I visited a specialist maker of welding equipment that sells through dealers to small fabrication shops. They want a complete MIG/MAG welding cell: a six-axis robot arm with a two-axis tilt-and-turn positioner, 200 cells a year.

**Arm.** It needs a reach of 1,500 mm to the wrist centre and a payload of 10 kg, with the payload's centre of mass 80 mm out from the tool face. The wire must return to a taught point within 0.3 mm. The first axis must swing at least 150 degrees either way, and a runaway drive must not wind up the cables. The tool face is ISO 9409-1-40-4-M6.

**Positioner.** It carries 200 kg of fixture and workpiece, with the centre of mass 100 mm above the table and 50 mm off centre. It tilts 90 degrees either way and turns a full circle. Existing fixtures measure up to 400 mm across and clamp with T-nuts for DIN 650 size 10 slots. Dealers ship the positioner on a 1,200 x 800 mm pallet.

**Surroundings.** The shops have spatter, grinding dust and 5 to 40 °C. Welding current is 350 A. It must return from the workpiece without harming the machine. Wire comes on spools 270 mm across and 100 wide, with a 52 mm bore. The customer supplies the controller, with 220 V servo drives. A knocked torch must stop the cell before the arm is strained.

**Installation and service.** The whole cell should stay below 500 kg. A dealer's fitter must be able to set any axis back to zero after a repair without measuring equipment.

**Money.** The aim is a factory cost of €35,000 without the controller. We are small-series machine builders, and tooling for the whole cell may not exceed €60,000.

# The design

## What loads the cell

The arm is worst off when stretched out level. The payload then hangs 1.53 m from the shoulder axis J2: 10 × 9.81 × 1.53 = 150 N m. The arm's own parts and a wire feeder on the elbow bring the total to about 545 N m, an estimate to be tested.

The positioner is worst near 90 degrees of tilt. The tilt axis lies 173 mm under the table's face, so the load's lever is √(273² + 50²) = 278 mm, which gives 545 N m. The cradle and table add about 70 N m. Turning needs 200 × 9.81 × 0.05 = 98 N m.

## Layout

| Choice | Alternative | Why it loses |
|---|---|---|
| Separate anchored stations | One base plate under arm and positioner | 1.23 × 0.96 m of 9.5 mm plate adds 88 kg to an estimated 466, past the 500 kg limit |
| J3 drive in the elbow | Drive at the shoulder, with a parallel link | It saves only 7.4 kg × 9.81 × 0.646 m = 47 N m, and costs a rod and its bearings |
| Wire spool on the turret | Spool on the elbow | 10.6 kg there adds 67 N m and leaves J2 only 6% in hand |
| J1 motor beside a hollow reducer | Motor on the axis | It blocks the way of the thirteen leads that rise there |
| Cradle held at both ends | One upright | 200 kg at 267 mm puts 524 N m of bending into one reducer and upright |

The links are 170, 646 and 685 mm, with 70 mm between J3 and the forearm's axis. Straight, they would reach 1,505 mm. J3's limit of +75 degrees keeps the arm 9 degrees out of its straight, singular posture, so the usable reach is 1,500 mm.

## Eight axes from four motor sizes

| Axis | Static need, N m | Motor × ratio, N m | Reducer rating, N m | Rated at axis, N m |
|---|---|---|---|---|
| J1 | none, acceleration only | 6.4 × 118.24 = 757 | 980 | 600 |
| J2 | 545 | 6.4 × 121 = 774 | 784 | 650 |
| J3 | 165 | 2.39 × 126 = 301 | 245 | 240 |
| J4 | 21 | 0.64 × 120 = 77 | 63 | 53 |
| J5 | 21 | 0.32 × 100 = 32 | 24 | 24 |
| J6 | 3, with the torch | 0.32 × 100 = 32 | 24 | 24 |
| Tilt | 615 | 774 | 784 | 650 |
| Turn | 98 | 301 | 245 | 240 |

The cost aim decides that tilt repeats J2's drive and turn repeats J3's. The reducers' own bearings carry the arm's joints, and J5 has a second bearing in the fork's far cheek. A flange bearing carries the cradle's idle end.

J1's spur pair, 23 to 74 teeth, stands before the 36.75:1 reducer. With the torch stretched out too, the wire is 2,013 mm from J1, and the pair's backlash of 0.24 mm shows there as 0.24 / (74 × 36.75) × 2,013 = 0.18 mm. After the reducer it would show as 6.5 mm.

## Arm structure and the J1 stop

The lower arm is a closed iron box. J2's peak of 1,950 N m over roughly 50 cm³ of section modulus gives about 40 MPa. The elbow, forearm and wrist are aluminium, because their weight acts at the longest levers.

A pin on the base stops J1 2.5 degrees past its ±165 degree range. Peak torque puts 1,800 / 0.147 = 12.2 kN on it, 55 mm above its socket. In the 25 mm shank that is 439 MPa, so the pin is quenched and tempered 42CrMo4, which yields at 750.

## Keeping welding current out of the bearings

A laminate hub, bushes and caps insulate the table. Two glass-epoxy dowels take the turning peak: 610 / 0.08 = 7.6 kN each, or 69 MPa of shear. Their bending across the 11.6 mm hub, and their sharing with 0.1 mm of play, must be worked out before release. A 36 mm brush takes the current off the table at 350 / 10.2 = 34 A/cm². The return lead leaves through the hollow idle trunnion.

## Pieces and processes at 200 a year

Dies for the large housings would use up the tooling money, so the housings are sand cast.

| Pieces | Material | Process | What it asks of the shape |
|---|---|---|---|
| Base, turret, lower arm | Ductile iron | Sand cast, milled | 1.5 to 2 degrees of draft, 3 mm of stock on seats |
| Elbow, forearm, wrist housing, covers | Aluminium A356 | Sand cast; seats milled, covers drilled | Openings that carry the cores |
| J1 pinion, centre gear | 16MnCr5 | Turned, hobbed, case hardened | Bores with grinding stock |
| Tool flange, J4 hub, trunnions, wrist shafts | Steel C45 | Turned or ground | Round seats |
| Wrist ring, J4 ring, motor flanges | Aluminium 6061-T6 | Turned from tube | Plain steps |
| Pedestal, frame, cradle | S235 | Cut, welded, then machined | 0.5 to 1.5 mm of stock on faces |
| Table | S235 | Flame cut, milled, zinc plated | A bare track for the brush |
| Guards, hood, pan | Steel DC01, 1.5 mm | Laser cut, rolled or bent | Constant section |
| Table hub, brush holder, torch insulator | Phenolic laminate | Turned or milled | Thick sections |

The seats at both ends of the frame and cradle are bored in line after welding, so weld distortion does not reach the tilt axis.

## Bought parts

These are the servos, reducers, belts, mitre gears, bearings, seals and connectors, and also the feeder, torch, collision sensor, seam tracker, power source, cooler and torch cleaner.

## Cables that twist

The harness lies in a loop under the J1 reducer, where about 1 m of lead takes up the twist. Nine leads go on in a 25 mm conduit through the closed lower arm, out of the spatter. Four wrist leads pass J4 through a 22 mm liner. The torch cable hangs outside, so programs must keep J4 and J6 within half a turn between them.

## Assembly and service

1. Join base, J1 reducer and turret, and set them on the pedestal's two pins.
2. Add the large motors, the J2 reducer and the lower arm.
3. Build elbow and forearm on the bench, then bolt them on.
4. Thread the harness, grease the drives and close the covers.
5. Fit feeder, spool and torch.
6. Build the positioner from the tilt reducer inward, add the tilt motor once the cradle hangs, and fit table and guards last.

Each arm joint has two reamed 4 mm holes for a zeroing gauge of its own, since the holes lie differently at each joint. An 8 mm pin sets tilt and turn. The six gauges and the pin, to be shipped with every cell, aren't in the model yet. The cradle's tilt dowel must be drawn out by its thread before the cradle can leave.

## Check against the brief

- **Reach 1,500 mm:** met. The wrist centre lies √(685² + 70²) = 688.6 mm from J3, so the arm reaches 170 + √(646² + 688.6² + 2 × 646 × 688.6 × cos 9.2°) = 1,500 mm. A lower arm of 640 mm would miss by 6 mm, and save J2 at most 5 N m.
- **Payload 10 kg at 80 mm:** the drives hold it on estimated link masses. J5 needs 21 of 24 N m, J2 545 of 650. The tilting moments on the reducers' bearings are to be tested.
- **Return within 0.3 mm:** to be tested. J1's spur pair alone can show 0.18 mm, and each arcminute of lost motion in its reducer 0.59 mm when the point is approached from the other side. The 0.12 mm left allows the reducer only 0.2 arcminutes, and good ones lose up to 1, so programs must approach each taught point from the same side.
- **J1 swing:** met, ±165 degrees.
- **Runaway drive:** met on J1 at peak torque by its hard stop; a full-speed crash of 385 J bends the pin, which is then renewed. It gives way at 35 kN, so with the drive still pushing it bends by 385 / (35 − 12.2) = 17 mm; that it still catches the dog there must be tested. Missed on J2 to J6 and tilt, where a runaway could overstretch the conduit or wind up the wrist's leads, the torch cable or the cradle's leads. All axes but J1 have only the controller's limits, and an interference zone in the controller keeps the wrist off the shoulder in J3's last 5 degrees. J2 to J6 and tilt must get fixed stops as well, which will cost J4 and J6 some of their swing. Where the stops stand and what they must withstand has to be worked out, for J4 and J6 together because both twist the torch cable.
- **Tool face:** met for the holes, the 25 mm recess and the 50 mm rim, which stands 6 mm high. A plain flange, 63 mm across, would keep out a tool that centres on the rim. The flange's own screws stand on a 50 mm circle, so their heads pass the rim in eight notches and lie flush with its foot. The notches leave 62% of the rim to centre a tool.
- **Positioner load:** the tilt drive holds it by calculation, 615 of 650 N m, a thin margin, though the estimated 70 N m of cradle and table could grow by half. The turning reducer's bearing, which takes the load's tilting moment, is to be tested.
- **Tilt and turn:** met, ±90 and ±360 degrees.
- **Fixtures:** met, a 440 mm table with two size 10 T-slots.
- **Pallet:** met, 963 x 440 mm.
- **Spatter, dust and temperature:** to be tested.
- **350 A return:** path insulated; brush heating to be tested.
- **Spool and 220 V drives:** met. The holder takes a 270 x 100 mm spool with a 52 mm bore, and all eight motors are for 220 V.
- **Knocked torch:** to be tested. The sensor trips at 15 N m, or 15 / 0.363 = 41 N at the wire. That puts 41 × 0.512 = 21 N m on J5, besides the torch's weight, against a peak of 54. The arm must stop within the sensor's 8 degrees, 51 mm at the wire.
- **Mass under 500 kg:** 466 kg by estimate, which leaves 34 kg for cables and hoses; to be weighed. The fence that the cell needs isn't in the model; the buyer must say who supplies it, and whether it counts.
- **Zeroing without measuring equipment:** the holes are there on all eight axes, but the six gauges and the pin must still be drawn before this is met.
- **Cost and tooling:** not costed. Shared drives, sand castings and cut plate serve them. Parts and labour must be priced against €35,000, and patterns and fixtures against €60,000, before release.

The model that follows does not yet have the added stops. They hold up its release, since the brief asks that no runaway drive wind up the cables.

design.py (build123d, millimetres) builds the pieces and their assembly, and ends with product, the parts list, where each made piece names the folder of its shop programs. Its other words: bodies: what moves as one, the first standing still; joins: how the copies of a body hold; joints: a tree, each at 0 in the pose drawn; couples: gears, screws, belts and cables; cables: drawn only; order: each copy with the way it comes from, and how far; show: about six seconds of the product at work; stands: false if it is held, hung or bolted down; mounted: what a wall, door or bench holds; carries: the load of its use; yearly: how many are made in a year; spec: the ratings, loads, sizes and flows of such a product; turn: leaves its place by turning; drives: what moves each axis; tools: tool points with their payload. Part 1 of 6:

FILE: design.py
"""Welding cell: a six-axis arm of 1,500 mm reach and 10 kg payload, with a two-axis positioner."""

import functools
import math
from bisect import bisect
from itertools import accumulate
from typing import NamedTuple

from build123d import *


# ---------------------------------------------------------------- sizes

# Links
PEDESTAL_H = 350
J2_FORWARD, J2_HEIGHT = 170, 420  # from the middle of the foot
LOWER_ARM_L = 646
J4_OFFSET = 70
FOREARM_L = 685  # J3 to the wrist centre
WRIST_L = 115  # wrist centre to the flange

FRONT = -90  # the base faces the positioner
J1, J2, J3, J5 = 30, 39.5, -37, -92.5  # left, back, up and up are positive
RANGES = {"J1": (-165, 165), "J2": (-95, 70), "J3": (-85, 75), "J4": (-180, 180), "J5": (-115, 115), "J6": (-360, 360), "tilt": (-90, 90), "turn": (-360, 360)}

# Stock sheet and plate
GAUGE_16, GAUGE_11 = 1.52, 3.04
PLATE_5, PLATE_6, PLATE_10, PLATE_19, PLATE_25, PLATE_38 = 4.76, 6.35, 9.53, 19.05, 25.4, 38.1

# Shop practice
STOCK = 3  # on the machined faces of castings
DRAFT = 2
DRILL_POINT, JIG_POINT = 140, 118  # carbide drills on mill and lathe, twist drills in jigs
FIT = 0.04  # comes off a spigot's diameter
PRESS = 0.06  # goes on a pressed diameter
TIGHT, SNUG, SLIP = 0.02, 0.01, 0.03  # a ground pin's interference, a bearing ring's, and the play of a ring that slides
FACING = 0.5  # is skimmed off deck and table
WELD_STOCK, BORE_STOCK = 1.5, 3  # come off a weldment's faces, and each side of its bores, once it is welded
SQUEEZE, GROOVE = 0.23, 1.3  # of an O-ring's cord: what it is squeezed by, and its groove's width
SEAL_LEAD = (2.5, 20)  # length and angle of the lead-in of a bore that an O-ring is pushed into
# Cut edges that a hand meets are broken before the coat: milled on table, uprights and pedestal top, tumbled on small pieces, and brushed by hand on the rest
EDGE_BREAK = 0.3  # left undrawn
ZERO_PIN = (4, 6)  # diameter and depth of the holes that an axis is zeroed by
PITCH = {3: 0.5, 4: 0.7, 5: 0.8, 6: 1, 8: 1.25, 10: 1.5, 12: 1.75, 16: 2}
TAP_DRILL = {3: 2.5, 4: 3.3, 5: 4.2, 6: 5, 8: 6.8, 10: 8.5, 12: 10.2, 16: 14}
CLEAR = {3: 3.4, 4: 4.5, 5: 5.5, 6: 6.6, 8: 9, 10: 11, 12: 13.5, 16: 18}
CAP_HEAD = {3: (5.5, 2.5), 4: (7, 3), 5: (8.5, 4), 6: (10, 5), 8: (13, 6), 10: (16, 8), 12: (18, 10), 16: (24, 14)}  # ISO 4762: head and key
SMALL_KEY = {3: 2, 4: 2.5, 5: 3, 6: 4, 8: 5}  # ISO 7380

# Pedestal
PEDESTAL_W, TUBE, TUBE_WALL = 350, 50, 3
LEG_PITCH = PEDESTAL_W - TUBE
FACED_T = PLATE_19 - WELD_STOCK
LEG_TOP = PEDESTAL_H - FACED_T
LEG_L = LEG_TOP - PLATE_10
RAIL_HEIGHTS = (95, LEG_TOP - TUBE / 2)
FOOT_L, FOOT_W, FOOT_OUT = 130, 70, 30

# Base and turret; heights from the foot
FOOT, FOOT_T, FOOT_HOLES = 340, 22, 300
BASE_H, BASE_CEILING = 146, 123
BOX_W, BOX_H, BOX_FACE, LID_X = 160, 140, 240, 192  # connector box
STOP_R, STOP_ANGLE, DOG_ANGLE = 147, -60, 210
J1_OD, J1_CARRIER, J1_PILOT = 250, 190, 200  # hollow cycloidal reducer
J1_SOLE, J1_TOP = 143, 212
J1_TUBE, J1_TUBE_BORE, J1_TUBE_TOP = 45, 38, 276
MODULE, PINION_TEETH, GEAR_TEETH, BACKLASH = 2, 23, 74, 0.12
J1_MOTOR_Y, J1_MOTOR_Z = MODULE * (PINION_TEETH + GEAR_TEETH) / 2, 282
GEAR_Z, GEAR_W, CHAMBER_TOP = 232, 20, 258
TURRET_R, SPOOL_FACE = 132, 165
TURRET_GLAND = (22, 95, 320)  # forward, sideways, up
SPOOL_X, SPOOL_Z, SPOOL_D, SPOOL_W, SPOOL_BORE = -55, 388, 270, 100, 52

# From here on, "side" is measured from the arm's middle plane toward the lower arm
J2_SIDE, J3_SIDE = 90, 75  # the seats of the two reducers
ARM_PARTING, ARM_SCOOP_ENDS = 150, (122, 516)
ARM_FLOORS, ARM_RECESSES = (152, 130), (152, 104)  # at J2 and J3
# Rows of the lofted links: along, from and to across, from and to sideways, fullness, widest line
CHEEK_ROWS = [(-196, 78, 258, 30, 90, 3, 60), (-165, 28, 258, 32, 96, 3.2, 60), (-115, -32, 238, 36, 94, 4, 60), (-50, -106, 188, 42, 88, 4.5, 60), (123, -123, 123, 42, 88, 4.5, 60)]
ARM_ROWS = [(-99, -99, 99, 132, 182, 5), (60, -84, 99, 132, 182, 5), (150, -50, 98, 120, 182, 4), (260, -20, 99, 113, 182, 3.5), (380, -8, 97, 111, 181, 3.5),
            (500, -24, 84, 111, 179, 4), (596, -56, 74, 111, 171, 5), (715, -69, 69, 111, 169, 5)]
ARM_ROOM_ROWS = [(96, -52, 84, 139, 167, 4), (150, -38, 87, 128, 167, 4), (260, -9, 89, 121, 166, 3.5), (380, 2, 87, 119, 165, 3.5), (500, -13, 74, 119, 163, 4), (574, -34, 65, 119, 163, 4)]
ARM_SCOOP_ROWS = [(110, -26, 64, 175, 205, 3.2), (200, -2, 64, 174, 210, 2.4), (330, 18, 68, 173, 215, 2), (440, 10, 64, 172, 210, 2.2), (530, -16, 56, 171, 200, 3.2)]
ELBOW_ROWS = [(-98, -16, 64, -34, 34, 2.6), (-88, -44, 81, -51, 51, 2.8), (-70, -69, 105, -66, 66, 3.1),
              (-45, -90, 134, -74, 74, 3.5), (0, -100, 180, -75, 75, 4), (45, -98, 195, -75, 75, 4), (90, -92, 192, -75, 75, 4), (135, -62, 178, -74, 74, 3.3), (184, -18, 148, -67, 67, 2.4)]
ELBOW_ROOM_ROWS = [(-87, -30, 69, -39, 39, 2.8), (-68, -61, 95, -58, 58, 3.1),
                   (-45, -82, 123, -67, 67, 3.5), (0, -93, 170, -68, 68, 4), (45, -91, 174, -68, 68, 4), (90, -84, 174, -68, 68, 4), (130, -57, 171, -66, 66, 3.3), (161, -29, 155, -62, 62, 2.7)]
NECK_ROWS = [(440, -28, 28, -28, 28, 2), (468, -35, 35, -36, 36, 2.2), (495, -42, 42, -47, 47, 3), (545, -48, 48, -52, 52, 4)]

# Elbow
ELBOW_COLLAR, ELBOW_RIM, ELBOW_NOSE, ELBOW_TOP = 106, -72, 178, 192
ELBOW_OPENING = [(-74, -74, 72), (62, -74, 50), (150, 34, 40), (150, 160, 34), (8, 170, 40), (-74, 58, 60)]
ELBOW_RIM_W, ELBOW_COVER_T = 14, 6
ELBOW_GLAND = (59, 112, 78)
ELBOW_BOSSES, ELBOW_BOSS_TOP = [(135, 77), (102, -12)], 80  # tapped, for the user's hoses
FEEDER_X, FEEDER_Y = 55, 232
BELT_PITCH, BELT_W, PULLEY_W = 3, 9, 13  # HTD 3M
J4_TEETH, WRIST_TEETH = (60, 40), 30
J4_BELT, J5_BELT, J6_BELT = 92, 94, 128  # teeth
J4_CENTRES, J4_MOTOR_X = 62.3, 118
J4_OD, J4_BODY, J4_OUTPUT, J4_FACE = 115, 90, 76, 21  # hollow strain-wave unit, size 25
J4_RING_D, J4_RING_L, J4_JOURNAL = 122, 40, 70
HUB_D, HUB_END, HUB_CIRCLE, LINER_D, LINER_BORE = 116, 249, 102, 26, 22

# Forearm and wrist
FOREARM_START, BELL_R, BELL_END, TUBE_START, TUBE_END, TUBE_R = 219, 63, 255, 290, 470, (40, 32)
BELL_SEATS = 260  # where the heads of the six hub screws bear
FORK_REAR, FORK_R, FORK_SIDE, FORK_GAP = 545, (50, 60), 56, 45
COVER_H, COVER_WALL, COVER_DRAFT = 22, 3.5, 3
GASKET_W, GASKET_T, GASKET_GAP = 4, 3, 2  # of foam: width, and thickness free and fitted
RUBBER_GAP = 2.4  # a gasket of solid rubber, fitted
WRIST_SEAT, MOTOR_LEDGE, PULLEY_SIDE = 53, 49, 61
WRIST_OD, WRIST_BODY, WRIST_OUTPUT, WRIST_FACE, WRIST_FLANGE_T = 85, 66, 58, 21, 7  # short strain-wave unit, size 17
HOUSING_R, HOUSING_SIDE, HOUSING_END, J6_SEAT = 43, 42, 76, 74
BEVEL_TEETH, BEVEL_BACK, TRUNNION_D = 20, 22, 38  # module 1 mitre gears
FLANGE_D, FLANGE_RIM, FLANGE_CIRCLE, FLANGE_RECESS = 63, (50, 6), 40, 25  # rim (diameter and height), holes and recess of ISO 9409-1-40-4-M6

# Torch; heights from the flange, toward the work
ADAPTER_H, INSULATOR_H, SENSOR_H = 11, 15, 22
BRACKET_Z, BRACKET_W, BRACKET_BACK, BRACKET_END = ADAPTER_H + INSULATOR_H + SENSOR_H, 54, 88, 198
TORCH_X, TORCH_D, CLAMP_Z, CLAMP_H = 109, 32, 119, 25
NECK_D, NECK_START, NECK_R, NECK_ANGLE, NOZZLE_D = 14, 278, 60, 50, 20
TRACKER_AT, TRACKER_TILT = (-12, 160), 20

# Positioner; from the floor under the middle of the table
POSITIONER_AT = (38, -833)
TILT_Z, TABLE_Z, TABLE_D, TABLE_SLOTS = 340, 513, 440, 140
DRIVE_X, IDLE_X = 267, -275  # inner faces of the uprights
FRAME_W, FRAME_SILL, FRAME_COVE = 296, 62, 130
FRAME_FOOT_L, FRAME_FOOT_W, FRAME_FEET = 436, 120, (-242, 208)
CRADLE_W, CRADLE_LOW, DECK_Z, SHROUD_R, SHROUD_H = 224, 322, 440, 190, 42
CRADLE_IDLE = -260
JOURNAL, JOURNAL_BORE = 40, 30
GUARD_W, GUARD_L, GUARD_LOW, GUARD_SHOULDER, GUARD_TOP, GUARD_CROWN = 260, 102, 50, 361, 478, 118
HOOD_R, HOOD_L, HOOD_LOW = 135, 278, 160
HOOD_VENTS, PAN_VENTS, VENT_W = (55, 22, 4, 250, (70, 208)), (45, 20, 6, 235, (-128, -32)), 6
PAN_ENDS, PAN_W, PAN_LOW, PAN_CHAMFER = (-197, 85), 168, 102, (57, 98)
DUCT_W, DUCT_H, DUCT_ENDS = 80, 50, (-204, 161)
BRUSH_AT = (125, 0)

# Other stations: x, y and heading
CLEANER_AT, POST, POST_H = (-546, -50), 60, 392
WELDER_AT, WELDER_SIZE = (967, 240, 8), (205, 460, 445)
COOLER_AT, COOLER_SIZE = (630, 216, 6), (240, 400, 300)


# ---------------------------------------------------------------- features that the pieces share


class Holes(NamedTuple):
    """Holes that start on a plane and run against its normal. kind: "clear", "tap" or "ream"; sink: a counterbore's diameter and depth.
    lead: a countersink's depth; fine: a fine thread's pitch. In a jig, a blind hole is reamed down to the drill's point."""
    plane: Plane
    spots: list
    d: float
    depth: float
    kind: str = "clear"
    through: bool = False
    sink: tuple = None
    point: float = DRILL_POINT
    lead: float = 0
    fine: float = 0

    @property
    def pitch(self):
        return self.fine or PITCH[self.d]

    @property
    def drill(self):
        return {"clear": self.d, "tap": self.d - self.fine if self.fine else TAP_DRILL.get(self.d), "ream": self.d - (0.2 if self.d <= 13 else 0.5)}[self.kind]

    @property
    def drill_depth(self):
        return self.depth + (0 if self.through or self.kind == "clear" else 2 * self.pitch + 0.5 if self.kind == "tap" else 1.5 * (self.point == DRILL_POINT))

    @property
    def places(self):
        return [self.plane.location * Pos(u, v) for u, v in self.spots]

    @property
    def threads(self):
        ends = [[list(self.plane.from_local_coords((u, v, z))) for z in (0, -self.depth)] for u, v in self.spots]
        return [{"male": False, "d": self.d, "pitch": self.pitch, "from": a, "to": b} for a, b in ends]


class Seat(NamedTuple):
    """A machined round face or bore: its floor, its diameter, how high it is cleared, and the length and angle of the lead-in at its mouth."""
    plane: Plane
    d: float
    height: float
    lead: float = 0
    angle: float = 45


def level(z, x=0, y=0, up=1):
    """A plane square to Z, facing up or down."""
    return Plane((x, y, z), (1, 0, 0), (0, 0, up))


def across(x, y=0, z=0, out=1):
    """A plane square to X."""
    return Plane((x, y, z), (0, 1, 0), (out, 0, 0))


def upright(y, x=0, z=0, out=1):
    """A plane square to Y."""
    return Plane((x, y, z), (1, 0, 0), (0, out, 0))


def polar(r, angle):
    return r * math.cos(math.radians(angle)), r * math.sin(math.radians(angle))


def flare(length, angle):
    return length * math.tan(math.radians(angle))


def ring(d, count, start=0):
    return [polar(d / 2, start + 360 * k / count) for k in range(count)]


def corners(dx, dy, x=0, y=0):
    return [(x + i * dx / 2, y + j * dy / 2) for i, j in ((1, 1), (-1, 1), (-1, -1), (1, -1))]


def spun(profile, plane=Plane.XY):
    """The solid that a profile of (radius, height) points sweeps about the plane's normal. A third number is a fillet's radius."""
    face = Face(Wire.make_polygon([(p[0], 0, p[1]) for p in profile]))
    for r, z, radius in (p for p in profile if len(p) > 2):
        face = face.fillet_2d(radius, [min(face.vertices(), key=lambda v: math.hypot(v.X - r, v.Z - z))])
    return Solid.revolve(face, 360, Axis.Z).moved(plane.location)


def turn(profile, plane=Plane.XY, mode=Mode.ADD):
    """Revolves a profile in the part that is being built."""
    add(spun(profile, plane), mode=mode)


def sleeve(d, bore, z0, z1, edge=0.0):
    """The profile of a disc or ring, with its outer edges chamfered."""
    outer = [(d / 2 - edge, z0), (d / 2, z0 + edge), (d / 2, z1 - edge), (d / 2 - edge, z1)] if edge else [(d / 2, z0), (d / 2, z1)]
    return [(bore / 2, z0), *outer, (bore / 2, z1)]


def boss(d, height, plane=Plane.XY, draft=2.0, edge=2.0):
    """A drafted boss of diameter d at its top, which lies in the plane."""
    return spun([(0, -height), (d / 2 + height * math.tan(math.radians(draft)), -height), (d / 2, 0, edge), (0, 0)], plane)


def drill(*patterns):
    """Drills, counterbores, reams or taps each pattern in the part that is being built."""
    for h in patterns:
        top = [(0, 0.5), (h.sink[0] / 2, 0.5), (h.sink[0] / 2, -h.sink[1]), (h.d / 2, -h.sink[1])] if h.sink else [(0, 0.5), (h.d / 2, 0.5)]
        if h.lead:
            top = [(0, 0.5), (h.d / 2 + h.lead + 0.5, 0.5), (h.d / 2, -h.lead)]
        if h.through:
            end = [(h.d / 2, -h.depth - 0.5), (0, -h.depth - 0.5)]
        else:
            step = [(h.d / 2, -h.depth), (h.drill / 2, -h.depth)] if h.kind != "clear" else []
            end = [*dict.fromkeys([*step, (h.drill / 2, -h.drill_depth)]), (0, -h.drill_depth - h.drill / 2 / math.tan(math.radians(h.point / 2)))]
        hole = spun(top + end)
        add([hole.moved(place) for place in h.places], mode=Mode.SUBTRACT)


def machine(*seats):
    """Faces or bores each seat in the part that is being built."""
    for s in seats:
        r = s.d / 2
        mouth = [(r, s.height - s.lead), (r + flare(s.lead + 0.5, s.angle), s.height + 0.5), (0, s.height + 0.5)] if s.lead else [(r, s.height), (0, s.height)]
        turn([(0, 0), (r, 0), *mouth], s.plane, Mode.SUBTRACT)


def slab(outline, plane, height, radius=0.0, draft=0.0):
    """A prism on the plane, from corner points; a third number, or radius, rounds a corner."""
    face = Face(Wire.make_polygon([(p[0], p[1], 0) for p in outline]))
    for x, y, r in ((*p, radius)[:3] for p in outline):
        if r:
            face = face.fillet_2d(r, [min(face.vertices(), key=lambda v: math.hypot(v.X - x, v.Y - y))])
    face = face if face.normal_at().Z * height > 0 else -face
    way = (0, 0, height)
    return (Solid.extrude_taper(face, way, draft) if draft else Solid.extrude(face, way)).moved(plane.location)


def zero_hole(r, angle, z, frame=Plane.XY):
    """One of the two radial holes beside a joint: a gauge's two pins enter them when the axis stands at its zero."""
    return Holes(Plane(frame.location * Rot(0, 0, angle) * across(r, z=z).location), [(0, 0)], *ZERO_PIN, "ream", point=JIG_POINT)


def drafted(outline, plane, above, below, radius=0.0):
    """A prism that narrows both ways from the plane, its parting."""
    return slab(outline, plane, above, radius, DRAFT).fuse(slab(outline, plane, -below, radius, DRAFT))


def inset(outline, by):
    """A convex, counter-clockwise outline of (x, y, radius) corners, moved inward."""
    out = []
    for a, b, c in zip(outline[-1:] + outline, outline, outline[1:] + outline[:1]):
        u, v = (Vector(p[0] - q[0], p[1] - q[1]).normalized() for p, q in ((a, b), (c, b)))
        shift = (u + v) * (by / abs(u.cross(v).Z))
        out.append((b[0] + shift.X, b[1] + shift.Y, b[2] - by))
    return out


def hull(x0, r0, x1, r1, z=0):
    """The outline round two circles on the X axis."""
    s = (r0 - r1) / (x1 - x0)
    a, b = ((x + r * s, r * math.sqrt(1 - s * s)) for x, r in ((x0, r0), (x1, r1)))
    return Wire([Edge.make_line((a[0], -a[1], z), (b[0], -b[1], z)), Edge.make_three_point_arc((b[0], -b[1], z), (x1 + r1, 0, z), (*b, z)),
                 Edge.make_line((*b, z), (*a, z)), Edge.make_three_point_arc((*a, z), (x0 - r0, 0, z), (a[0], -a[1], z))])


def block(x, y, z, radius=0.0, mode=Mode.ADD):
    """A box between two values of each coordinate, its upright edges rounded, in the part that is being built."""
    add(slab(corners(x[1] - x[0], y[1] - y[0], sum(x) / 2, sum(y) / 2), level(z[0]), z[1] - z[0], radius), mode=mode)


def rod(d, length, plane=Plane.XY, mode=Mode.ADD, edge=0.0):
    """A cylinder that stands on the plane, in the part that is being built."""
    turn(sleeve(d, 0, 0, length, edge), plane, mode)


class Fold(NamedTuple):
    """Sheet bent along Z: the corners of its right-hand face, the thickness, the inside radius (a corner's third number, if it has one), and its two ends."""
    path: list
    t: float
    r: float
    z: tuple

    def runs(self):
        """Each flat as (start, end, heading), and each bend as (angle, inside radius); a positive angle turns left."""
        points = [Vector(p[0], p[1]) for p in self.path]
        ways = [(b - a).normalized() for a, b in zip(points, points[1:])]
        bends = [(math.degrees(math.atan2(u.cross(v).Z, u.dot(v))), (*p, self.r)[2]) for u, v, p in zip(ways, ways[1:], self.path[1:])]
        backs = [0, *((r + self.t * (a > 0)) * math.tan(math.radians(abs(a) / 2)) for a, r in bends), 0]
        return [(a + w * p, b - w * q, w) for a, b, w, p, q in zip(points, points[1:], ways, backs, backs[1:])], bends

    def solid(self):
        flats, _ = self.runs()
        sides = []
        for off in (0, self.t):
            ends = [[p + Vector(-w.Y, w.X) * off + Vector(0, 0, self.z[0]) for p in (a, b)] for a, b, w in flats]
            sides.append([Edge.make_line(*e) for e in ends] + [Edge.make_tangent_arc(e[1], f[2], g[0]) for e, f, g in zip(ends, flats, ends[1:])] + [ends[0][0], ends[-1][1]])
        caps = [Edge.make_line(sides[0][k], sides[1][k]) for k in (-1, -2)]
        return Solid.extrude(Face(Wire(sides[0][:-2] + sides[1][:-2] + caps)), (0, 0, self.z[1] - self.z[0]))


def louvres(plane, pattern):
    """Cuts two columns of vent slots through the sheet under the plane, in the part that is being built."""
    length, pitch, rows, height, columns = pattern
    with BuildSketch(plane) as slots:
        with Locations([(x, height) for x in columns]):
            with GridLocations(1, pitch, 1, rows):
                SlotOverall(length, VENT_W)
    extrude(slots.sketch, -GAUGE_16, mode=Mode.SUBTRACT)


def make_tube(w, h, length):
    """Rectangular steel tube along Z."""
    with BuildPart() as tube:
        with BuildSketch():
            RectangleRounded(w, h, 1.5 * TUBE_WALL)
            RectangleRounded(w - 2 * TUBE_WALL, h - 2 * TUBE_WALL, 0.5 * TUBE_WALL, mode=Mode.SUBTRACT)
        extrude(amount=length)
    return tube.part


def gear_outline(teeth, z):
    """Involute teeth of 20 degrees, the first on +X."""
    pitch = MODULE * teeth / 2
    base, root, tip = pitch * math.cos(math.radians(20)), pitch - 1.25 * MODULE, pitch + MODULE
    involute = lambda r: math.tan(a := math.acos(min(base / r, 1))) - a
    half = lambda r: math.degrees((math.pi * MODULE / 2 - BACKLASH) / (2 * pitch) + involute(pitch) - involute(r))
    edges, low = [], max(root, base)
    for k in range(teeth):
        at = lambda r, side, k=k: (*polar(r, 360 * k / teeth + side * half(r)), z)
        for side in (-1, 1):
            edges.append(Edge.make_three_point_arc(*(at(r, side) for r in (low, (low + tip) / 2, tip))))
            edges += [Edge.make_line(at(root, side), at(low, side))] if low > root else []
        edges.append(Edge.make_three_point_arc(at(tip, -1), at(tip, 0), at(tip, 1)))
        edges.append(Edge.make_three_point_arc(at(root, 1), (*polar(root, 360 * (k + 0.5) / teeth), z), at(root, -1, k + 1)))
    return Face(Wire(edges))


def section(x, y0, y1, z0, z1, n, mid, slope, side):
    """The outline across X at x: y0 to y1 wide at height mid, z0 to z1 high. n: 2 an ellipse, 3 full, 6 nearly square; (above, below) if they differ. Both halves lean in from mid by slope, the draft."""
    y, half, edges = (y0 + y1) / 2, (y1 - y0) / 2, []
    for high, power in zip((z1 - mid, z0 - mid), n if isinstance(n, tuple) else (n, n)):
        if abs(high) < 1e-6:
            edges.append(Edge.make_line((x, y1, mid), (x, y0, mid)))
            continue
        lean = min(slope * abs(high), 0.6 * half)
        turns = [k * math.pi / 400 for k in range(401)]
        rise = [abs(math.sin(t)) ** (2 / power) if 0 < k < 400 else 0 for k, t in enumerate(turns)]
        fine = [Vector(x, y + (half - lean * r) * math.copysign(abs(math.cos(t)) ** (2 / power), math.cos(t)), mid + high * r) for t, r in zip(turns, rise)]
        run = [0, *accumulate((b - a).length for a, b in zip(fine, fine[1:]))]
        spots = [(bisect(run, s := run[-1] * k / 12) - 1, s) for k in range(1, 12)]
        points = [fine[0], *(fine[i] + (fine[i + 1] - fine[i]) * ((s - run[i]) / (run[i + 1] - run[i])) for i, s in spots), fine[-1]]
        ways = [Vector(0, -lean, way * high).normalized() * (run[-1] / 12) for way in (1, -1)]
        edges.append(Edge.make_spline(points, ways, parameters=list(range(13)), scale=False))
    return Wire([edges[side < 0], Edge.make_line((x, y0, mid), (x, y1, mid))] if side else edges)


def rounded(s, depth, how):
    """Rows that close the end s over depth: a "dome", a barrel about "y" or "z" (which narrows at its tip, for draft), or "flat" with an edge of that radius."""
    x, y0, y1, z0, z1, n, mid = s
    y, out = (y0 + y1) / 2, []
    for f in (0.12, 0.2, 0.3, 0.4, 0.5, 0.6, 0.7, 0.8, 0.87, 0.93, 0.97, 0.99, 1):
        fy, fz = {"dome": (f, f), "y": (1, f), "z": (f, 1 - (1 - f) ** 4 * 1.3), "flat": (1, 1)}[how]
        edge = abs(depth) * (1 - f) * (how == "flat")
        out.append((x + depth * (1 - math.sqrt(1 - f * f)), y + (y0 - y) * fy + edge, y + (y1 - y) * fy - edge, mid + (z0 - mid) * fz + edge, mid + (z1 - mid) * fz - edge, n, mid))
    return out


def even(rows):
    """Rows at even steps, on curves that pass through the given ones and never overshoot them: a loft through uneven sections bulges."""
    flat = [(*r[:5], *(r[5] if isinstance(r[5], tuple) else (r[5], r[5])), r[6]) for r in rows]
    steps = [math.hypot(b[0] - a[0], max(abs(v - u) for u, v in zip(a[1:5], b[1:5]))) for a, b in zip(flat, flat[1:])]
    rates = [[(v - u) / h for u, v in zip(a, b)] for a, b, h in zip(flat, flat[1:], steps)]
    slopes = [rates[0], *([2 * p * q / (p + q) if p * q > 0 else 0 for p, q in zip(a, b)] for a, b in zip(rates, rates[1:])), rates[-1]]
    out, count = [], min(max(round(sum(steps) / 15), 20), 40)
    for i in range(count):
        s, k = i * sum(steps) / (count - 1), 0
        while k < len(steps) - 1 and s > steps[k]:
            s, k = s - steps[k], k + 1
        t, h = s / steps[k], steps[k]
        r = [(1 + 2 * t) * (1 - t) ** 2 * a + t * (1 - t) ** 2 * h * p + t * t * (3 - 2 * t) * b + t * t * (t - 1) * h * q for a, b, p, q in zip(flat[k], flat[k + 1], slopes[k], slopes[k + 1])]
        out.append((*r[:5], (r[5], r[6]), r[7]))
    return out


def laid(rows, wall, start, end, past):
    rows = [(*r[:5], r[5] if len(r) > 5 else 2.5, r[6] if len(r) > 6 else (r[3] + r[4]) / 2) for r in rows]
    if wall:
        slope = lambda k, i: (rows[min(k + 1, len(rows) - 1)][i] - rows[max(k - 1, 0)][i]) / (rows[min(k + 1, len(rows) - 1)][0] - rows[max(k - 1, 0)][0])
        rows = [(r[0], *(r[i] + wall * math.hypot(1, slope(k, i)) * (1 if i % 2 else -1) for i in range(1, 5)), *r[5:]) for k, r in enumerate(rows)]
    for way, how in ((1, start), (-1, end)):
        first, rest = (rows[0], rows[1:]) if way > 0 else (rows[-1], rows[-2::-1])
        first = (first[0] + way * (wall if how else -past * bool(wall)), *first[1:])
        rows = ((rounded(first, way * max(how[0] - wall, 1), how[1]) if how else [first]) + rest)[::way]
    return even(rows)


def body(rows, wall=0.0, start=None, end=None, side=0, past=1.0, draft=1.5, at=Plane.XY):
    """A smooth solid along X through rows (x, y0, y1, z0, z1, n, mid); n and mid may be left off; mid = z0 (a flat bottom) is for solid bodies with square or dome ends only.
    start, end: (depth, "dome", "y", "z" or "flat") closes that end inside the first or last x, round or with an edge radius, and the next row lies further in than depth; None cuts it square and leaves it open.
    With wall: the room inside, which runs past an open end. side: 1 or -1 gives only what lies above or below mid; a room then reaches 1 past it, so that a half shell is the one less the other. at: where X, Y and Z lie."""
    rows = [(*r[:6], r[6] - side * bool(wall)) for r in laid(rows, wall, start, end, past)]
    near = [(rows[max(k - 1, 0)], rows[min(k + 1, len(rows) - 1)]) for k in range(len(rows))]
    steep = [min(math.hypot(1, max(abs(b[1] - a[1]), abs(b[2] - a[2])) / (b[0] - a[0])), 4) for a, b in near]
    return Solid.make_loft([at * section(*r, math.tan(math.radians(draft)) * s, side) for r, s in zip(rows, steep)])


# ---------------------------------------------------------------- standard parts


@functools.cache
def make_screw(standard, d, length):
    r, tip = d / 2, 0.1 * d
    head, key = CAP_HEAD[d]
    shank = [(0, -length), (r - tip, -length), (r, tip - length)]
    profile, key, top, deep = {
        "ISO4762": ([(r, 0), (head / 2, 0), (head / 2, 0.9 * d), (head / 2 - tip, d), (0, d)], key, d, 0.55 * d),
        "ISO7380": ([(r, 0), (0.95 * d, 0), (0.95 * d, 0.1 * d), (0.75 * d, 0.38 * d), (0.42 * d, 0.55 * d), (0, 0.55 * d)], SMALL_KEY.get(d), 0.55 * d, 0.35 * d),
    }.get(standard, ([(r, 0), (0, 0)], d / 2, 0, 0.4 * length))
    with BuildPart() as screw:
        turn(shank + profile)
        with BuildSketch(level(top)):
            RegularPolygon(key / 2, 6, major_radius=False)
        extrude(amount=-deep, mode=Mode.SUBTRACT)
    return screw.part


@functools.cache
def make_ring(d, bore, height, edge=0.0):
    """A washer, a spacer, a pin or one ring of a bearing."""
    with BuildPart() as part:
        turn(sleeve(d, bore, 0, height, edge))
    return part.part


def make_nut(flats, height, d):
    with BuildPart() as nut:
        with BuildSketch():
            RegularPolygon(flats / 2, 6, major_radius=False)
            Circle(d / 2, mode=Mode.SUBTRACT)
        extrude(amount=height)
    return nut.part


def make_lock_nut(d):
    """ISO 10511"""
    flats, body, height = {4: (7, 3.2, 5), 6: (10, 5.2, 7)}[d]
    with BuildPart() as nut:
        add(make_nut(flats, body, d))
        turn([(d / 2, body), (0.47 * flats, body), (0.4 * flats, height), (d / 2, height)])
    return nut.part


CLINCH_HOLE = 5.4


def make_clinch_nut():
    """M4; its shank lies in the sheet, under z = 0."""
    with BuildPart() as nut:
        turn([(2, -0.9), (CLINCH_HOLE / 2, -0.9), (CLINCH_HOLE / 2, 0), (3.95, 0), (3.95, 2), (2, 2)])
    return nut.part


class ORing(NamedTuple):
    """It lies under the plane in a groove of the face; or, with a spigot's diameter."""
    bore: float
    cord: float
    plane: Plane
    spigot: float = 0

    @property
    def place(self):
        return self.plane.offset(0 if self.spigot else (SQUEEZE - 1) * self.cord / 2).location


def make_o_ring(o):
    with BuildPart() as o_ring:
        Torus((o.bore + o.cord) / 2, o.cord / 2)
    return o_ring.part


def groove(*rings):
    """Cuts each O-ring's groove in the part that is being built."""
    for o in rings:
        width, depth, middle = GROOVE * o.cord, (1 - SQUEEZE) * o.cord, o.bore + o.cord
        cut = sleeve(o.spigot + 1, o.spigot - 2 * depth, -width / 2, width / 2) if o.spigot else sleeve(middle + width, middle - width, -depth, 0)
        turn(cut, o.plane, Mode.SUBTRACT)


GROMMET_LIP = 2.2


def make_grommet(hole, bore, panel):
    """The panel's outer face lies on z = 0."""
    r, lip, low = hole / 2, 0.6 * hole, -panel - GROMMET_LIP
    with BuildPart() as grommet:
        turn([(bore / 2, low, 0.5), (lip, low, 0.9), (lip, -panel), (r, -panel), (r, 0), (lip, 0), (lip, GROMMET_LIP, 0.9), (bore / 2, GROMMET_LIP, 0.5)])
    return grommet.part


class Lug(NamedTuple):
    """A tube lug: its hole, its palm's width and thickness, and its tube's diameter, bore, length and end."""
    hole: float
    width: float
    palm: float
    tube: float
    bore: float
    length: float
    end: float


EARTH_LUG, WELDING_LUG, TOOTHED_WASHER = Lug(5.3, 9.5, 1.7, 5.5, 3.8, 8, 18.25), Lug(8.4, 21, 4, 15, 11.5, 20, 46), (10, 5.3, 0.6)


def make_lug(l):
    """Its wire leaves along +X."""
    r, neck = l.width / 2, l.end - l.length
    barrel = across(neck, z=l.tube / 2)
    with BuildPart() as lug:
        rod(l.width, l.palm)
        block((0, 0.55 * neck), (-r, r), (0, l.palm))
        add(slab([(0.5 * neck, 0), (neck + 1, 0), (neck + 1, l.tube - 1), (0.65 * neck, l.palm), (0.5 * neck, l.palm)], Plane.XZ.offset(-0.35 * l.tube), 0.7 * l.tube))
        rod(l.tube - 0.02, l.length, barrel)
        rod(l.bore, l.length - 1, barrel.offset(1), Mode.SUBTRACT)
        rod(l.hole, l.palm, mode=Mode.SUBTRACT)
    return lug.part


def make_edge_bush(hole, bore):
    """Lines the mouth of a tube, which ends on z = 0."""
    r = (hole + PRESS) / 2
    with BuildPart() as bush:
        turn([(bore / 2, -12), (r - 0.5, -12), (r, -11), (r, 0), (r + 2, 0), (r + 2, 2.5, 0.5), (bore / 2, 2.5, 2.4)])
    return bush.part


PARALLEL_KEY_B = 3  # width
PARALLEL_KEY_H = 3  # height
PARALLEL_KEY_L = 10  # length over the round ends
PARALLEL_KEY_CHAMFER = 0.2  # chamfer of the long edges


def make_parallel_key_key():
    with BuildPart() as key:
        with BuildSketch():
            SlotOverall(PARALLEL_KEY_L, PARALLEL_KEY_B)
        extrude(amount=PARALLEL_KEY_H)
        chamfer(key.faces().sort_by(Axis.Z)[0].edges() + key.faces().sort_by(Axis.Z)[-1].edges(), PARALLEL_KEY_CHAMFER)
    return key.part


SPRING_PIN = (2.5, 16)


def make_spring_pin():
    """ISO 8752, as fitted."""
    d, length = SPRING_PIN
    with BuildPart() as pin:
        turn(sleeve(d, d - 1, -length / 2, length / 2, 0.25))
        block((-0.15, 0.15), (-d, 0), (-length, length), mode=Mode.SUBTRACT)
    return pin.part


def make_wave_washer(d, bore, t, height):
    """Three waves, from z = 0 to that height."""
    rims = [Edge.make_spline([(*polar(size / 2, a), (height - t) * (1 + math.cos(math.radians(3 * a))) / 2) for a in range(0, 360, 15)], periodic=True) for size in (d, bore)]
    with BuildPart() as washer:
        add(Solid.extrude(Face.make_surface_from_curves(*rims), (0, 0, t)))
    return washer.part


def make_bearing(bore, od, width, inner):
    split = round(bore + 0.32 * (od - bore), 1)
    return make_ring(split, bore, width) if inner else make_ring(od, split + 0.1, width, 0.3)


def make_lip_seal(d, od, w):
    """Its back lies on z = 0; its open side, up, faces the grease."""
    r, h = d / 2, (od - d) / 2
    with BuildPart() as seal:
        turn([(r + 0.22 * w, 0), (r + 0.93 * h, 0), (r + h, 0.1 * w), (r + h, 0.9 * w), (r + 0.93 * h, w), (r + 0.75 * h, w), (r + 0.72 * h, 0.28 * w),
              (r + 0.33 * w, 0.28 * w), (r + 0.36 * w, 0.9 * w), (r + 0.23 * w, 0.95 * w), (r, 0.72 * w), (r + 0.2 * w, 0.28 * w)])
    return seal.part


# ---------------------------------------------------------------- servo motors: the flange's face on z = 0, the shaft up, the sockets toward +Y


class Servo(NamedTuple):
    name: str
    frame: float
    pilot: float
    pilot_h: float
    circle: float
    screw: int
    flange: float
    shaft: float
    shaft_l: float
    key: float
    ends: tuple  # of the stator, the brake and the encoder, behind the flange's face
    socket: tuple  # diameter and height
    grams: float
    seal: ORing = None  # in its flange, where it closes a grease chamber

    @property
    def spots(self):
        return ring(self.circle, 4 if self.frame > 40 else 2, 45)

    @property
    def power(self):
        return self.frame / 8, self.frame / 2 + self.socket[1] / 2, -(self.ends[0] + self.ends[1]) / 2

    @property
    def signal(self):
        return -self.frame / 8, self.frame / 2 + 0.35 * self.socket[1], -(self.ends[1] + self.ends[2]) / 2


BRAKED = "with shaft seal, 24 V brake and 17-bit multi-turn encoder"
SERVO_130 = Servo(f"AC servo motor, 130 frame, 220 V 2 kW, 6.4 N m, 4500 rpm, {BRAKED}", 130, 110, 6, 145, 8, 12, 22, 50, 8, (98, 135, 165), (26, 22), 8200, ORing(112, 3, level(0)))
SERVO_80 = Servo(f"AC servo motor, 80 frame, 220 V 750 W, 2.39 N m, 6000 rpm, {BRAKED}", 80, 70, 3, 90, 6, 8, 19, 35, 6, (82, 118, 145), (16, 12), 3000, ORing(72, 2, level(0)))
SERVO_60 = Servo(f"AC servo motor, 60 frame, 220 V 200 W, 0.64 N m, 6000 rpm, {BRAKED}", 60, 50, 3, 70, 4, 7, 14, 30, 5, (56, 92, 114), (14, 10), 1300)
SERVO_40 = Servo(f"AC servo motor, 40 frame, 220 V 100 W, 0.32 N m, 6000 rpm, {BRAKED}, flying leads", 40, 30, 2.5, 46, 4, 5, 8, 25, 3, (48, 80, 100), (10, 5), 650)
KEY_OUT, KEY_PLAY = 0.4, 0.2  # of its width, a DIN 6885 key stands out of its shaft; and the room over it in the hub


def key_top(m):
    return m.shaft / 2 + KEY_OUT * m.key


def shaft_key(m, z0, z1):
    """Adds the key of a shaft like the motor's to the part that is being built."""
    block((0, key_top(m)), (0.01 - m.key / 2, m.key / 2 - 0.01), (z0, z1))


def servo_outline(m, z):
    with BuildSketch(level(z)) as outline:
        Rectangle(m.frame, m.frame)
        with Locations(corners(m.frame, m.frame)):
            Circle(0.707 * m.frame - m.circle / 2 + CAP_HEAD[m.screw][0] / 2 + 1, mode=Mode.SUBTRACT)
    return outline.sketch


def make_stator(m):
    with BuildPart() as stator:
        block(*[(-m.frame / 2, m.frame / 2)] * 2, (-m.flange, 0), 0.07 * m.frame)
        rod(m.pilot - FIT, m.pilot_h + 1, level(-1), edge=0.5)
        extrude(servo_outline(m, -m.ends[0]), m.ends[0] - m.flange)
        rod(0.5 * m.frame + 1, m.ends[0] - m.flange - 2, level(-m.ends[0]), Mode.SUBTRACT)
        rod(m.shaft + 4.1, 40, level(-25), Mode.SUBTRACT)
        drill(Holes(level(0), m.spots, CLEAR[m.screw], m.flange, through=True))
        if m.seal:
            groove(m.seal)
    return stator.part


def make_rotor(m):
    r, core = (m.shaft - 0.02) / 2, 0.25 * m.frame
    with BuildPart() as rotor:
        turn([(0, -m.ends[1] - 8), (r, -m.ends[1] - 8), (r, 0.1 - m.ends[0]), (core, 0.1 - m.ends[0]), (core, -m.flange - 2.1), (m.shaft / 2 + 2, -m.flange - 2.1),
              (m.shaft / 2 + 2, m.pilot_h + 1), (r, m.pilot_h + 1), (r, m.shaft_l - 0.5), (r - 0.5, m.shaft_l), (0, m.shaft_l)])
        shaft_key(m, m.pilot_h + 6, m.shaft_l - 3)
        if m is SERVO_130:
            drill(SHAFT_END)
    return rotor.part


SHAFT_END = Holes(level(SERVO_130.shaft_l), [(0, 0)], 6, 16, "tap")


def make_brake(m):
    with BuildPart() as brake:
        extrude(servo_outline(m, -m.ends[1]), m.ends[1] - m.ends[0])
        rod(m.socket[0], m.socket[1] + 1, upright(m.frame / 2 - 1, m.power[0], m.power[2]), edge=1)
        rod(m.shaft + 0.1, m.ends[1], level(-m.ends[1]), Mode.SUBTRACT)
    return brake.part


def make_encoder(m):
    with BuildPart() as cap:
        turn([(0, -m.ends[2]), (0.4 * m.frame, -m.ends[2], 0.08 * m.frame), (0.4 * m.frame, -m.ends[1]), (m.shaft / 2 + 1, -m.ends[1]), (m.shaft / 2 + 1, -m.ends[1] - 9), (0, -m.ends[1] - 9)])
        rod(0.7 * m.socket[0], 0.7 * m.socket[1] + 0.2 * m.frame, upright(0.3 * m.frame, m.signal[0], m.signal[2]), edge=1)
    return cap.part


def keyed_bore(m, z0, z1):
    """Bores the part that is being built for a motor's keyed shaft."""
    rod(m.shaft, z1 - z0, level(z0), Mode.SUBTRACT)
    block((0, key_top(m) + KEY_PLAY), (-m.key / 2, m.key / 2), (z0, z1), mode=Mode.SUBTRACT)


# ---------------------------------------------------------------- reducers: the flange's seat on z = 0, the output up


class Cycloid(NamedTuple):
    name: str
    ratio: float
    od: float
    flange: float
    spots: list
    screw: int
    body: float
    depth: float
    output: float
    face: float
    out_spots: list
    out_screw: int
    motor: Servo
    motor_at: float  # the motor's face, under the seat
    grams: float
    seal: tuple  # bore and cord of the O-ring on its spigot
    motor_tap: float  # blind, so that no grease passes
    port: tuple  # circle and thread of the two grease ports; a grease gun's coupler, 14 across, passes the motor

    @property
    def case_seal(self):
        return ORing(*self.seal, level(5 - self.depth), self.body)

    @property
    def output_seal(self):
        return ORing(20, 2.5, level(self.face))

    @property
    def wall(self):
        """Between its grease chamber and the motor."""
        return self.motor_at - self.depth - 2

    def motor_taps(self, plane):
        return Holes(plane, self.motor.spots, self.motor.screw, self.motor_tap, "tap")

    def ports(self, plane, start=90):
        return Holes(plane, ring(self.port[0], 2, start), self.port[1], self.wall, "tap", True)


BIG = Cycloid("cycloidal reducer, size 80, 121 to 1, 784 N m, with input pinion", 121, 222, 18, ring(206, 16, 11.25), 8, 190, 36, 160, 42,
              [polar(55, a + b) for a in (0, 120, 240) for b in (-11, 11)], 12, SERVO_130, 56, 12500, (185, 3), 12, (160, 10))
SMALL = Cycloid("cycloidal reducer, size 25, 126 to 1, 245 N m, with input pinion", 126, 145, 15, ring(134, 12, 15), 6, 122, 28, 105, 37,
                [polar(40, a + b) for a in (0, 180) for b in (-35, 0, 35)], 8, SERVO_80, 45, 4400, (118, 2.5), 9.5, (102, 6))
PILOT_DEPTH = 2.5  # of an output in its link
GREASE_WAY = 12


def output_threads(c):
    return Holes(level(c.face), c.out_spots, c.out_screw, 2 * c.out_screw, "tap")


OUTPUT_DOWELS = Holes(level(SMALL.face), ring(80, 2, 90), 12, 12, "ream")
LARGE_DOWEL = Holes(level(BIG.face), [polar(55, 180)], 16, 16, "ream")


def make_cycloid_case(c):
    r, bore, top = (c.body - FIT) / 2, c.output / 2 + 0.05, c.face - 4
    with BuildPart() as case:
        turn([(bore, -c.depth), (r - 1, -c.depth), (r, 1 - c.depth), (r, 0), (c.od / 2, 0), (c.od / 2, c.flange - 1), (c.od / 2 - 1, c.flange), (r, c.flange), (r, top - 1), (r - 1, top),
              (bore, top), (bore, c.flange + 0.05), (bore + 4, c.flange + 0.05), (bore + 4, -10.05), (bore, -10.05)])
        drill(Holes(level(c.flange), c.spots, CLEAR[c.screw], c.flange, through=True))
        groove(c.case_seal)
    return case.part


def make_cycloid_output(c):
    r, bore = (c.output - FIT) / 2, c.motor.shaft / 2 + 8.05
    with BuildPart() as output:
        turn([(bore, -c.depth), (r, -c.depth), (r, -10), (r + 3.9, -10), (r + 3.9, c.flange), (r, c.flange), (r, c.face - 0.5), (r - 0.5, c.face), (GREASE_WAY / 2, c.face),
              (GREASE_WAY / 2, 12.05), (bore + 3, 12.05), (bore + 3, 1.95), (bore, 1.95)])
        drill(output_threads(c), OUTPUT_DOWELS if c is SMALL else LARGE_DOWEL)
        groove(c.output_seal)
    return output.part


def make_cycloid_input(c):
    r, low = c.motor.shaft / 2 + 8, c.motor.pilot_h + 3 - c.motor_at
    with BuildPart() as shaft:
        turn([(0, low), (r - 1, low), (r, low + 1), (r, 2), (r + 2.9, 2), (r + 2.9, 12), (0, 12)])
        keyed_bore(c.motor, low, c.motor.shaft_l + 2 - c.motor_at)
    return shaft.part


# J1: hollow, in the turret's coordinates
J1_RATIO = 36.75
J1_CASE_SPOTS, J1_CARRIER_SPOTS, J1_INPUT_SPOTS = ring(228, 10, 0), ring(140, 12, 15), ring(63, 6)
J1_CASE_SINK, J1_INPUT_D, J1_INPUT_TOP = 20, 76, GEAR_Z + 3
J1_CARRIER_THREADS = Holes(level(J1_SOLE, up=-1), J1_CARRIER_SPOTS, 8, 16, "tap")
J1_INPUT_THREADS = Holes(level(J1_INPUT_TOP), J1_INPUT_SPOTS, 5, 11, "tap")
J1_CASE_SEAL, J1_CARRIER_SEAL = ORing(204, 3, level(J1_TOP)), ORing(110, 3, level(J1_SOLE, up=-1))
J1_DRAIN = (-48, 0)  # where old grease leaves through the carrier


def make_j1_case():
    r, bore, low = J1_OD / 2, J1_CARRIER / 2 + 0.05, BASE_H + 1
    with BuildPart() as case:
        turn([(bore, low), (r - 1, low), (r, low + 1), (r, J1_TOP - 1), (r - 1, J1_TOP), ((J1_PILOT - FIT) / 2, J1_TOP), ((J1_PILOT - FIT) / 2, J1_TOP + 2.5), (J1_PILOT / 2 - 0.5, J1_TOP + 3),
              (bore, J1_TOP + 3), (bore, 195.05), (bore + 5, 195.05), (bore + 5, 159.95), (bore, 159.95)])
        drill(Holes(level(low, up=-1), J1_CASE_SPOTS, CLEAR[8], J1_TOP - low, through=True, sink=(14.5, J1_CASE_SINK)))
        groove(J1_CASE_SEAL)
    return case.part


def make_j1_carrier():
    r, seat = (J1_CARRIER - FIT) / 2, J1_INPUT_D / 2 + 0.05
    with BuildPart() as carrier:
        turn([(26, J1_SOLE), (r - 0.5, J1_SOLE), (r, J1_SOLE + 0.5), (r, 160), (r + 4.9, 160), (r + 4.9, 195), (r, 195), (r, 210), (seat, 210), (seat, 200.05), (seat + 4, 200.05), (seat + 4, 184.95), (26, 184.95)])
        drill(J1_CARRIER_THREADS, Holes(level(210), [J1_DRAIN], 8, 210 - J1_SOLE, through=True))
        groove(J1_CARRIER_SEAL)
    return carrier.part


def make_j1_input():
    r = (J1_INPUT_D - FIT) / 2
    with BuildPart() as shaft:
        turn([(25, 185), (r + 3.9, 185), (r + 3.9, 200), (r, 200), (r, J1_INPUT_TOP - 0.5), (r - 0.5, J1_INPUT_TOP), (25, J1_INPUT_TOP)])
        drill(J1_INPUT_THREADS)
    return shaft.part


# J4: hollow strain-wave unit
J4_RATIO, J4_FLANGE_T, J4_DEPTH, J4_INPUT_END, J4_INPUT_D, J4_BORE, J4_PILOT = 80, 9, 27.5, 34.5, 42, 29, 44
J4_SPOTS, J4_OUT_SPOTS, J4_IN_SPOTS = ring(102, 12, 15), ring(57, 12, 15), ring(35.5, 6)
J4_OUT_THREADS = Holes(level(J4_FACE), J4_OUT_SPOTS, 4, 8, "tap")
J4_IN_THREADS = Holes(level(-J4_INPUT_END, up=-1), J4_IN_SPOTS, 3, 5.5, "tap")


def make_j4_case():
    r = (J4_BODY - FIT) / 2
    with BuildPart() as case:
        turn([(17.55, -J4_DEPTH), (r - 0.8, -J4_DEPTH), (r, 0.8 - J4_DEPTH), (r, 0), (J4_OD / 2, 0), (J4_OD / 2, J4_FLANGE_T), (r, J4_FLANGE_T), (r, J4_FACE - 1.8), (r - 0.8, J4_FACE - 1),
              (J4_OUTPUT / 2 + 0.05, J4_FACE - 1), (J4_OUTPUT / 2 + 0.05, 12.05), (J4_OUTPUT / 2 + 3, 12.05), (J4_OUTPUT / 2 + 3, 1.95), (17.55, 1.95), (17.55, -9.95), (22, -9.95), (22, -20.05), (17.55, -20.05)])
        drill(Holes(level(J4_FLANGE_T), J4_SPOTS, CLEAR[4], J4_FLANGE_T, through=True))
    return case.part


def make_j4_output():
    r = J4_OUTPUT / 2
    with BuildPart() as output:
        turn([(17.6, 2), (r + 2.9, 2), (r + 2.9, 12), (r, 12), (r, J4_FACE - 0.5), (r - 0.5, J4_FACE), (J4_PILOT / 2, J4_FACE), (J4_PILOT / 2, J4_FACE - 3), (17.6, J4_FACE - 3)])
        drill(J4_OUT_THREADS)
    return output.part

def make_j4_input():
    r = (J4_INPUT_D - FIT) / 2
    with BuildPart() as shaft:
        turn([(J4_BORE / 2, -J4_INPUT_END), (r, -J4_INPUT_END), (r, -J4_DEPTH - 0.4), (17.5, -J4_DEPTH - 0.4), (17.5, -20), (21.9, -20), (21.9, -10), (17.5, -10), (17.5, J4_FACE - 4), (J4_BORE / 2, J4_FACE - 4)])
        drill(J4_IN_THREADS)
    return shaft.part


# J5 and J6: short strain-wave unit; its flange lies under z = 0
WRIST_RATIO = 100
WRIST_SPOTS, WRIST_INNER_SPOTS, WRIST_OUTER_SPOTS = ring(75, 8, 22.5), ring(30, 8), ring(50, 8, 22.5)
WRIST_SHAFT, WRIST_SHAFT_L, WRIST_PILOT = 8, 14, 20
WRIST_THREADS = [Holes(level(WRIST_FACE), spots, 4, 8, "tap") for spots in (WRIST_INNER_SPOTS, WRIST_OUTER_SPOTS)]


def make_wrist_case():
    r, od, bore, back = (WRIST_BODY - FIT) / 2, (WRIST_OD - FIT) / 2, WRIST_OUTPUT / 2 + 0.05, -WRIST_FLANGE_T
    with BuildPart() as case:
        turn([(4.05, back + 1), (11, back + 1), (11, back), (od - 0.4, back), (od, back + 0.4), (od, 0), (r, 0), (r, WRIST_FACE - 4.5), (r - 0.5, WRIST_FACE - 4), (bore, WRIST_FACE - 4),
              (bore, 11.05), (bore + 2, 11.05), (bore + 2, 4.95), (14, 4.95), (14, -2.05), (4.05, -2.05)])
        drill(Holes(level(back, up=-1), WRIST_SPOTS, CLEAR[4], WRIST_FLANGE_T, through=True, sink=(7.5, 4)))
    return case.part


def make_wrist_output():
    r = (WRIST_OUTPUT - FIT) / 2
    with BuildPart() as output:
        turn([(0, 5), (r + 1.9, 5), (r + 1.9, 11), (r, 11), (r, WRIST_FACE - 0.5), (r - 0.5, WRIST_FACE), (WRIST_PILOT / 2, WRIST_FACE), (WRIST_PILOT / 2, WRIST_FACE - 3), (0, WRIST_FACE - 3)])
        drill(*WRIST_THREADS)
    return output.part


def make_wrist_input():
    r, end = (WRIST_SHAFT - 0.02) / 2, -WRIST_FLANGE_T - WRIST_SHAFT_L
    with BuildPart() as shaft:
        turn([(0, end), (r - 0.4, end), (r, end + 0.4), (r, -2), (13.9, -2), (13.9, 4.9), (0, 4.9)])
        shaft_key(SERVO_40, end + 2, -WRIST_FLANGE_T - 2)
    return shaft.part


# ---------------------------------------------------------------- belts, pulleys and mitre gears

BELT_LAND, BELT_BACK, GROOVE_DEPTH = 0.381, 0.8, 1.28


def pitch_r(teeth):
    return teeth * BELT_PITCH / (2 * math.pi)


def pulley_threads(teeth, m):
    """For the set screw over the key."""
    return Holes(across(pitch_r(teeth) - 2, z=PULLEY_W / 2), [(0, 0)], 3, pitch_r(teeth) - 2.5 - key_top(m), "tap", True)


def make_pulley(teeth, m=None, flanged=False, hub=0):
    """Keyed for a shaft like the motor's, or screwed to J4's hollow input. Only the motor's pulley has flanges, so that the belt slides onto the other."""
    r = pitch_r(teeth) - BELT_LAND
    with BuildPart() as pulley:
        with BuildSketch():
            Circle(r)
            with PolarLocations(r, teeth):
                SlotOverall(2 * GROOVE_DEPTH, 1.9, mode=Mode.SUBTRACT)
        extrude(amount=PULLEY_W)
        for z in (0, PULLEY_W - 1.2) * flanged:
            rod(2 * r + 4, 1.2, level(z))
        if hub:
            rod(m.shaft + 4, hub, level(-hub))
        if m:
            keyed_bore(m, -hub, PULLEY_W)
            rod(3, r, across(1, z=PULLEY_W / 2), Mode.SUBTRACT)
        else:
            rod(J4_BORE, PULLEY_W, mode=Mode.SUBTRACT)
            rod(J4_INPUT_D, 2, level(PULLEY_W - 2), Mode.SUBTRACT)
            drill(Holes(level(0, up=-1), J4_IN_SPOTS, CLEAR[3], PULLEY_W, through=True))
    return pulley.part


def make_belt(teeth, first, second, centres):
    """Round the pulleys at the origin and on +X; its teeth are drawn on the free runs."""
    r0, r1 = pitch_r(first), pitch_r(second)
    lean = math.asin((r0 - r1) / centres)
    with BuildPart() as belt:
        add(Solid.extrude(Face(hull(0, r0 + BELT_BACK, centres, r1 + BELT_BACK), [hull(0, r0 - BELT_LAND, centres, r1 - BELT_LAND)]), (0, 0, BELT_W)))
        with BuildSketch():
            for side in (1, -1):
                run = Rot(0, 0, -side * math.degrees(lean))
                with Locations([run * Pos(s, side * (r0 - BELT_LAND - 0.2)) for s in range(9, int(centres) - 7, BELT_PITCH)]):
                    Circle(0.9)
        extrude(amount=BELT_W)
    return belt.part


def make_mitre_gear(bore):
    """The apex of its cones lies at the origin, its hub up."""
    tooth = [(0.838, -5.3), (1, -3.7), (1.152, -1.2), (1.152, 1.2), (1, 3.7), (0.838, 5.3)]  # radius for each mm from the apex, and degrees from the tooth's middle
    rims = [Wire.make_polygon([(*polar(r * z, 360 * k / BEVEL_TEETH + a), z) for k in range(BEVEL_TEETH) for r, a in tooth]) for z in (6, 11.5)]
    with BuildPart() as gear:
        add(Solid.make_loft(rims, True))
        turn([(0, 8), (6.3, 8), (7.7, 6.6), (10.8, 9.2), (8.5, 11.5), (0, 11.5)], mode=Mode.INTERSECT)
        turn([(0, 11), (8.2, 11), (8.2, BEVEL_BACK - 1), (bore / 2 + 2, BEVEL_BACK - 1), (bore / 2 + 2, BEVEL_BACK), (0, BEVEL_BACK)])
        rod(bore, 30, mode=Mode.SUBTRACT)
        drill(MITRE_PIN)
    return gear.part


MITRE_PIN = Holes(across(8.2, z=16.5), [(0, 0)], SPRING_PIN[0], 16.4, through=True)


# ---------------------------------------------------------------- fittings

# Corrugated conduit, 25 outside and 20 inside; the nine leads in it pack to 19
CONDUIT_D, CONDUIT_BORE, FITTING_BORE, FITTING_T, FITTING_H = 25, 20, 32, 6, 36
FITTING_SPOTS = ring(52, 3, 60)


def make_conduit_fitting():
    """A straight flanged gland with a strain relief; the conduit ends on its shoulder."""
    spigot, way, grip = FITTING_BORE / 2 - 0.2, CONDUIT_BORE / 2 + 1, CONDUIT_D / 2 + 0.25
    with BuildPart() as fitting:
        turn([(way, -10, 2), (spigot - 0.5, -10), (spigot, -9.5), (spigot, 0), (32, 0), (32, FITTING_T, 2), (18, FITTING_T), (18, 16), (20, 16), (20, FITTING_H, 3),
              (grip, FITTING_H, 2), (grip, FITTING_T), (way, FITTING_T)])
        drill(Holes(level(FITTING_T), FITTING_SPOTS, CLEAR[4], FITTING_T, through=True))
    return fitting.part


STUD = (8, -12, 0)
# Bore, and height of its middle: the eye that the conduit slides through, and the clamps that grip
CONDUIT_EYE, HARNESS_CLAMP, LEAD_CLAMP, BUNDLE_CLAMP, WRIST_CLAMP = (44, 34), (30, 52), (15, 50), (24, 26), (12, 30)


def make_cable_clamp(bore, height):
    """On a stud; two halves, drawn together by their ears, hold what runs along X. It is drawn closed, in one piece"""
    top, ears = height + bore / 2 + 5, 12
    with BuildPart() as clamp:
        turn([(0, STUD[1]), (STUD[0] / 2, STUD[1]), (STUD[0] / 2, 0), (7.5, 0), (7.5, height - bore / 2), (0, height - bore / 2)])
        for y in (-7, 2):
            block((-7, 7), (y, y + 5), (top - 4, top + ears), 2)
        rod(6, 20, upright(-10, z=top + 0.6 * ears))
        turn([(bore / 2, -8, 2), (bore / 2 + 5, -8, 2), (bore / 2 + 5, 8, 2), (bore / 2, 8, 2)], across(0, z=height))
    return clamp.part


def stud_tap(plane, depth=14, through=False):
    return Holes(plane, [(0, 0)], STUD[0], depth, "tap", through)


def make_gland(bore):
    """On a stud's thread."""
    with BuildPart() as gland:
        rod(STUD[0], -STUD[1], level(STUD[1]))
        with BuildSketch():
            RegularPolygon(6.5, 6, major_radius=False)
        extrude(amount=4)
        turn([(0, 4), (6, 4), (6, 16, 3), (0, 16)])
        rod(bore, 30, level(STUD[1]), Mode.SUBTRACT)
    return gland.part


# ---------------------------------------------------------------- pedestal

RAIL_VENT = Holes(upright(-TUBE / 2, z=(LEG_PITCH - TUBE) / 2, out=-1), [(0, 0)], 5, TUBE_WALL, through=True)
# The pads under the base are faced, tapped and reamed once the pedestal is welded
PEDESTAL_PADS = [Seat(level(FACED_T, x, y), 100, WELD_STOCK) for x, y in corners(FOOT_HOLES - 20, FOOT_HOLES - 20)]
PEDESTAL_EDGE = WELD_STOCK + 0.5  # chamfer of the top's outline, so deep that some is left on the pads
PEDESTAL_TAPS = Holes(level(FACED_T), corners(FOOT_HOLES, FOOT_HOLES), 16, FACED_T, "tap", True)
# A round pin and a diamond pin bring the base back to its place
FOOT_DOWELS, DOWEL_D, DOWEL_PLAY, DOWEL_HEAD, DOWEL_LAND = [(152, 122), (-152, -122)], 10, 0.05, 16, 2
PEDESTAL_DOWELS = Holes(level(FACED_T), FOOT_DOWELS, DOWEL_D, 13, "ream", point=JIG_POINT, lead=0.5)
FLOOR_D = 244  # of the base's cover, which comes off through the pedestal's top


def diamond_relief(d, play, land, z0, z1):
    """Relieves the head of a pin of size d, in the part that is being built, down to two lands that look along Y."""
    edge = math.sqrt((d - play) ** 2 - land ** 2) / 2
    for side in (1, -1):
        flank = [(land / 2, -edge), (0.4 * d, 0), (land / 2, edge), (0.6 * d, 0.6 * d), (0.6 * d, -0.6 * d)]
        add(slab([(side * x, y) for x, y in flank], level(z0), z1 - z0), mode=Mode.SUBTRACT)
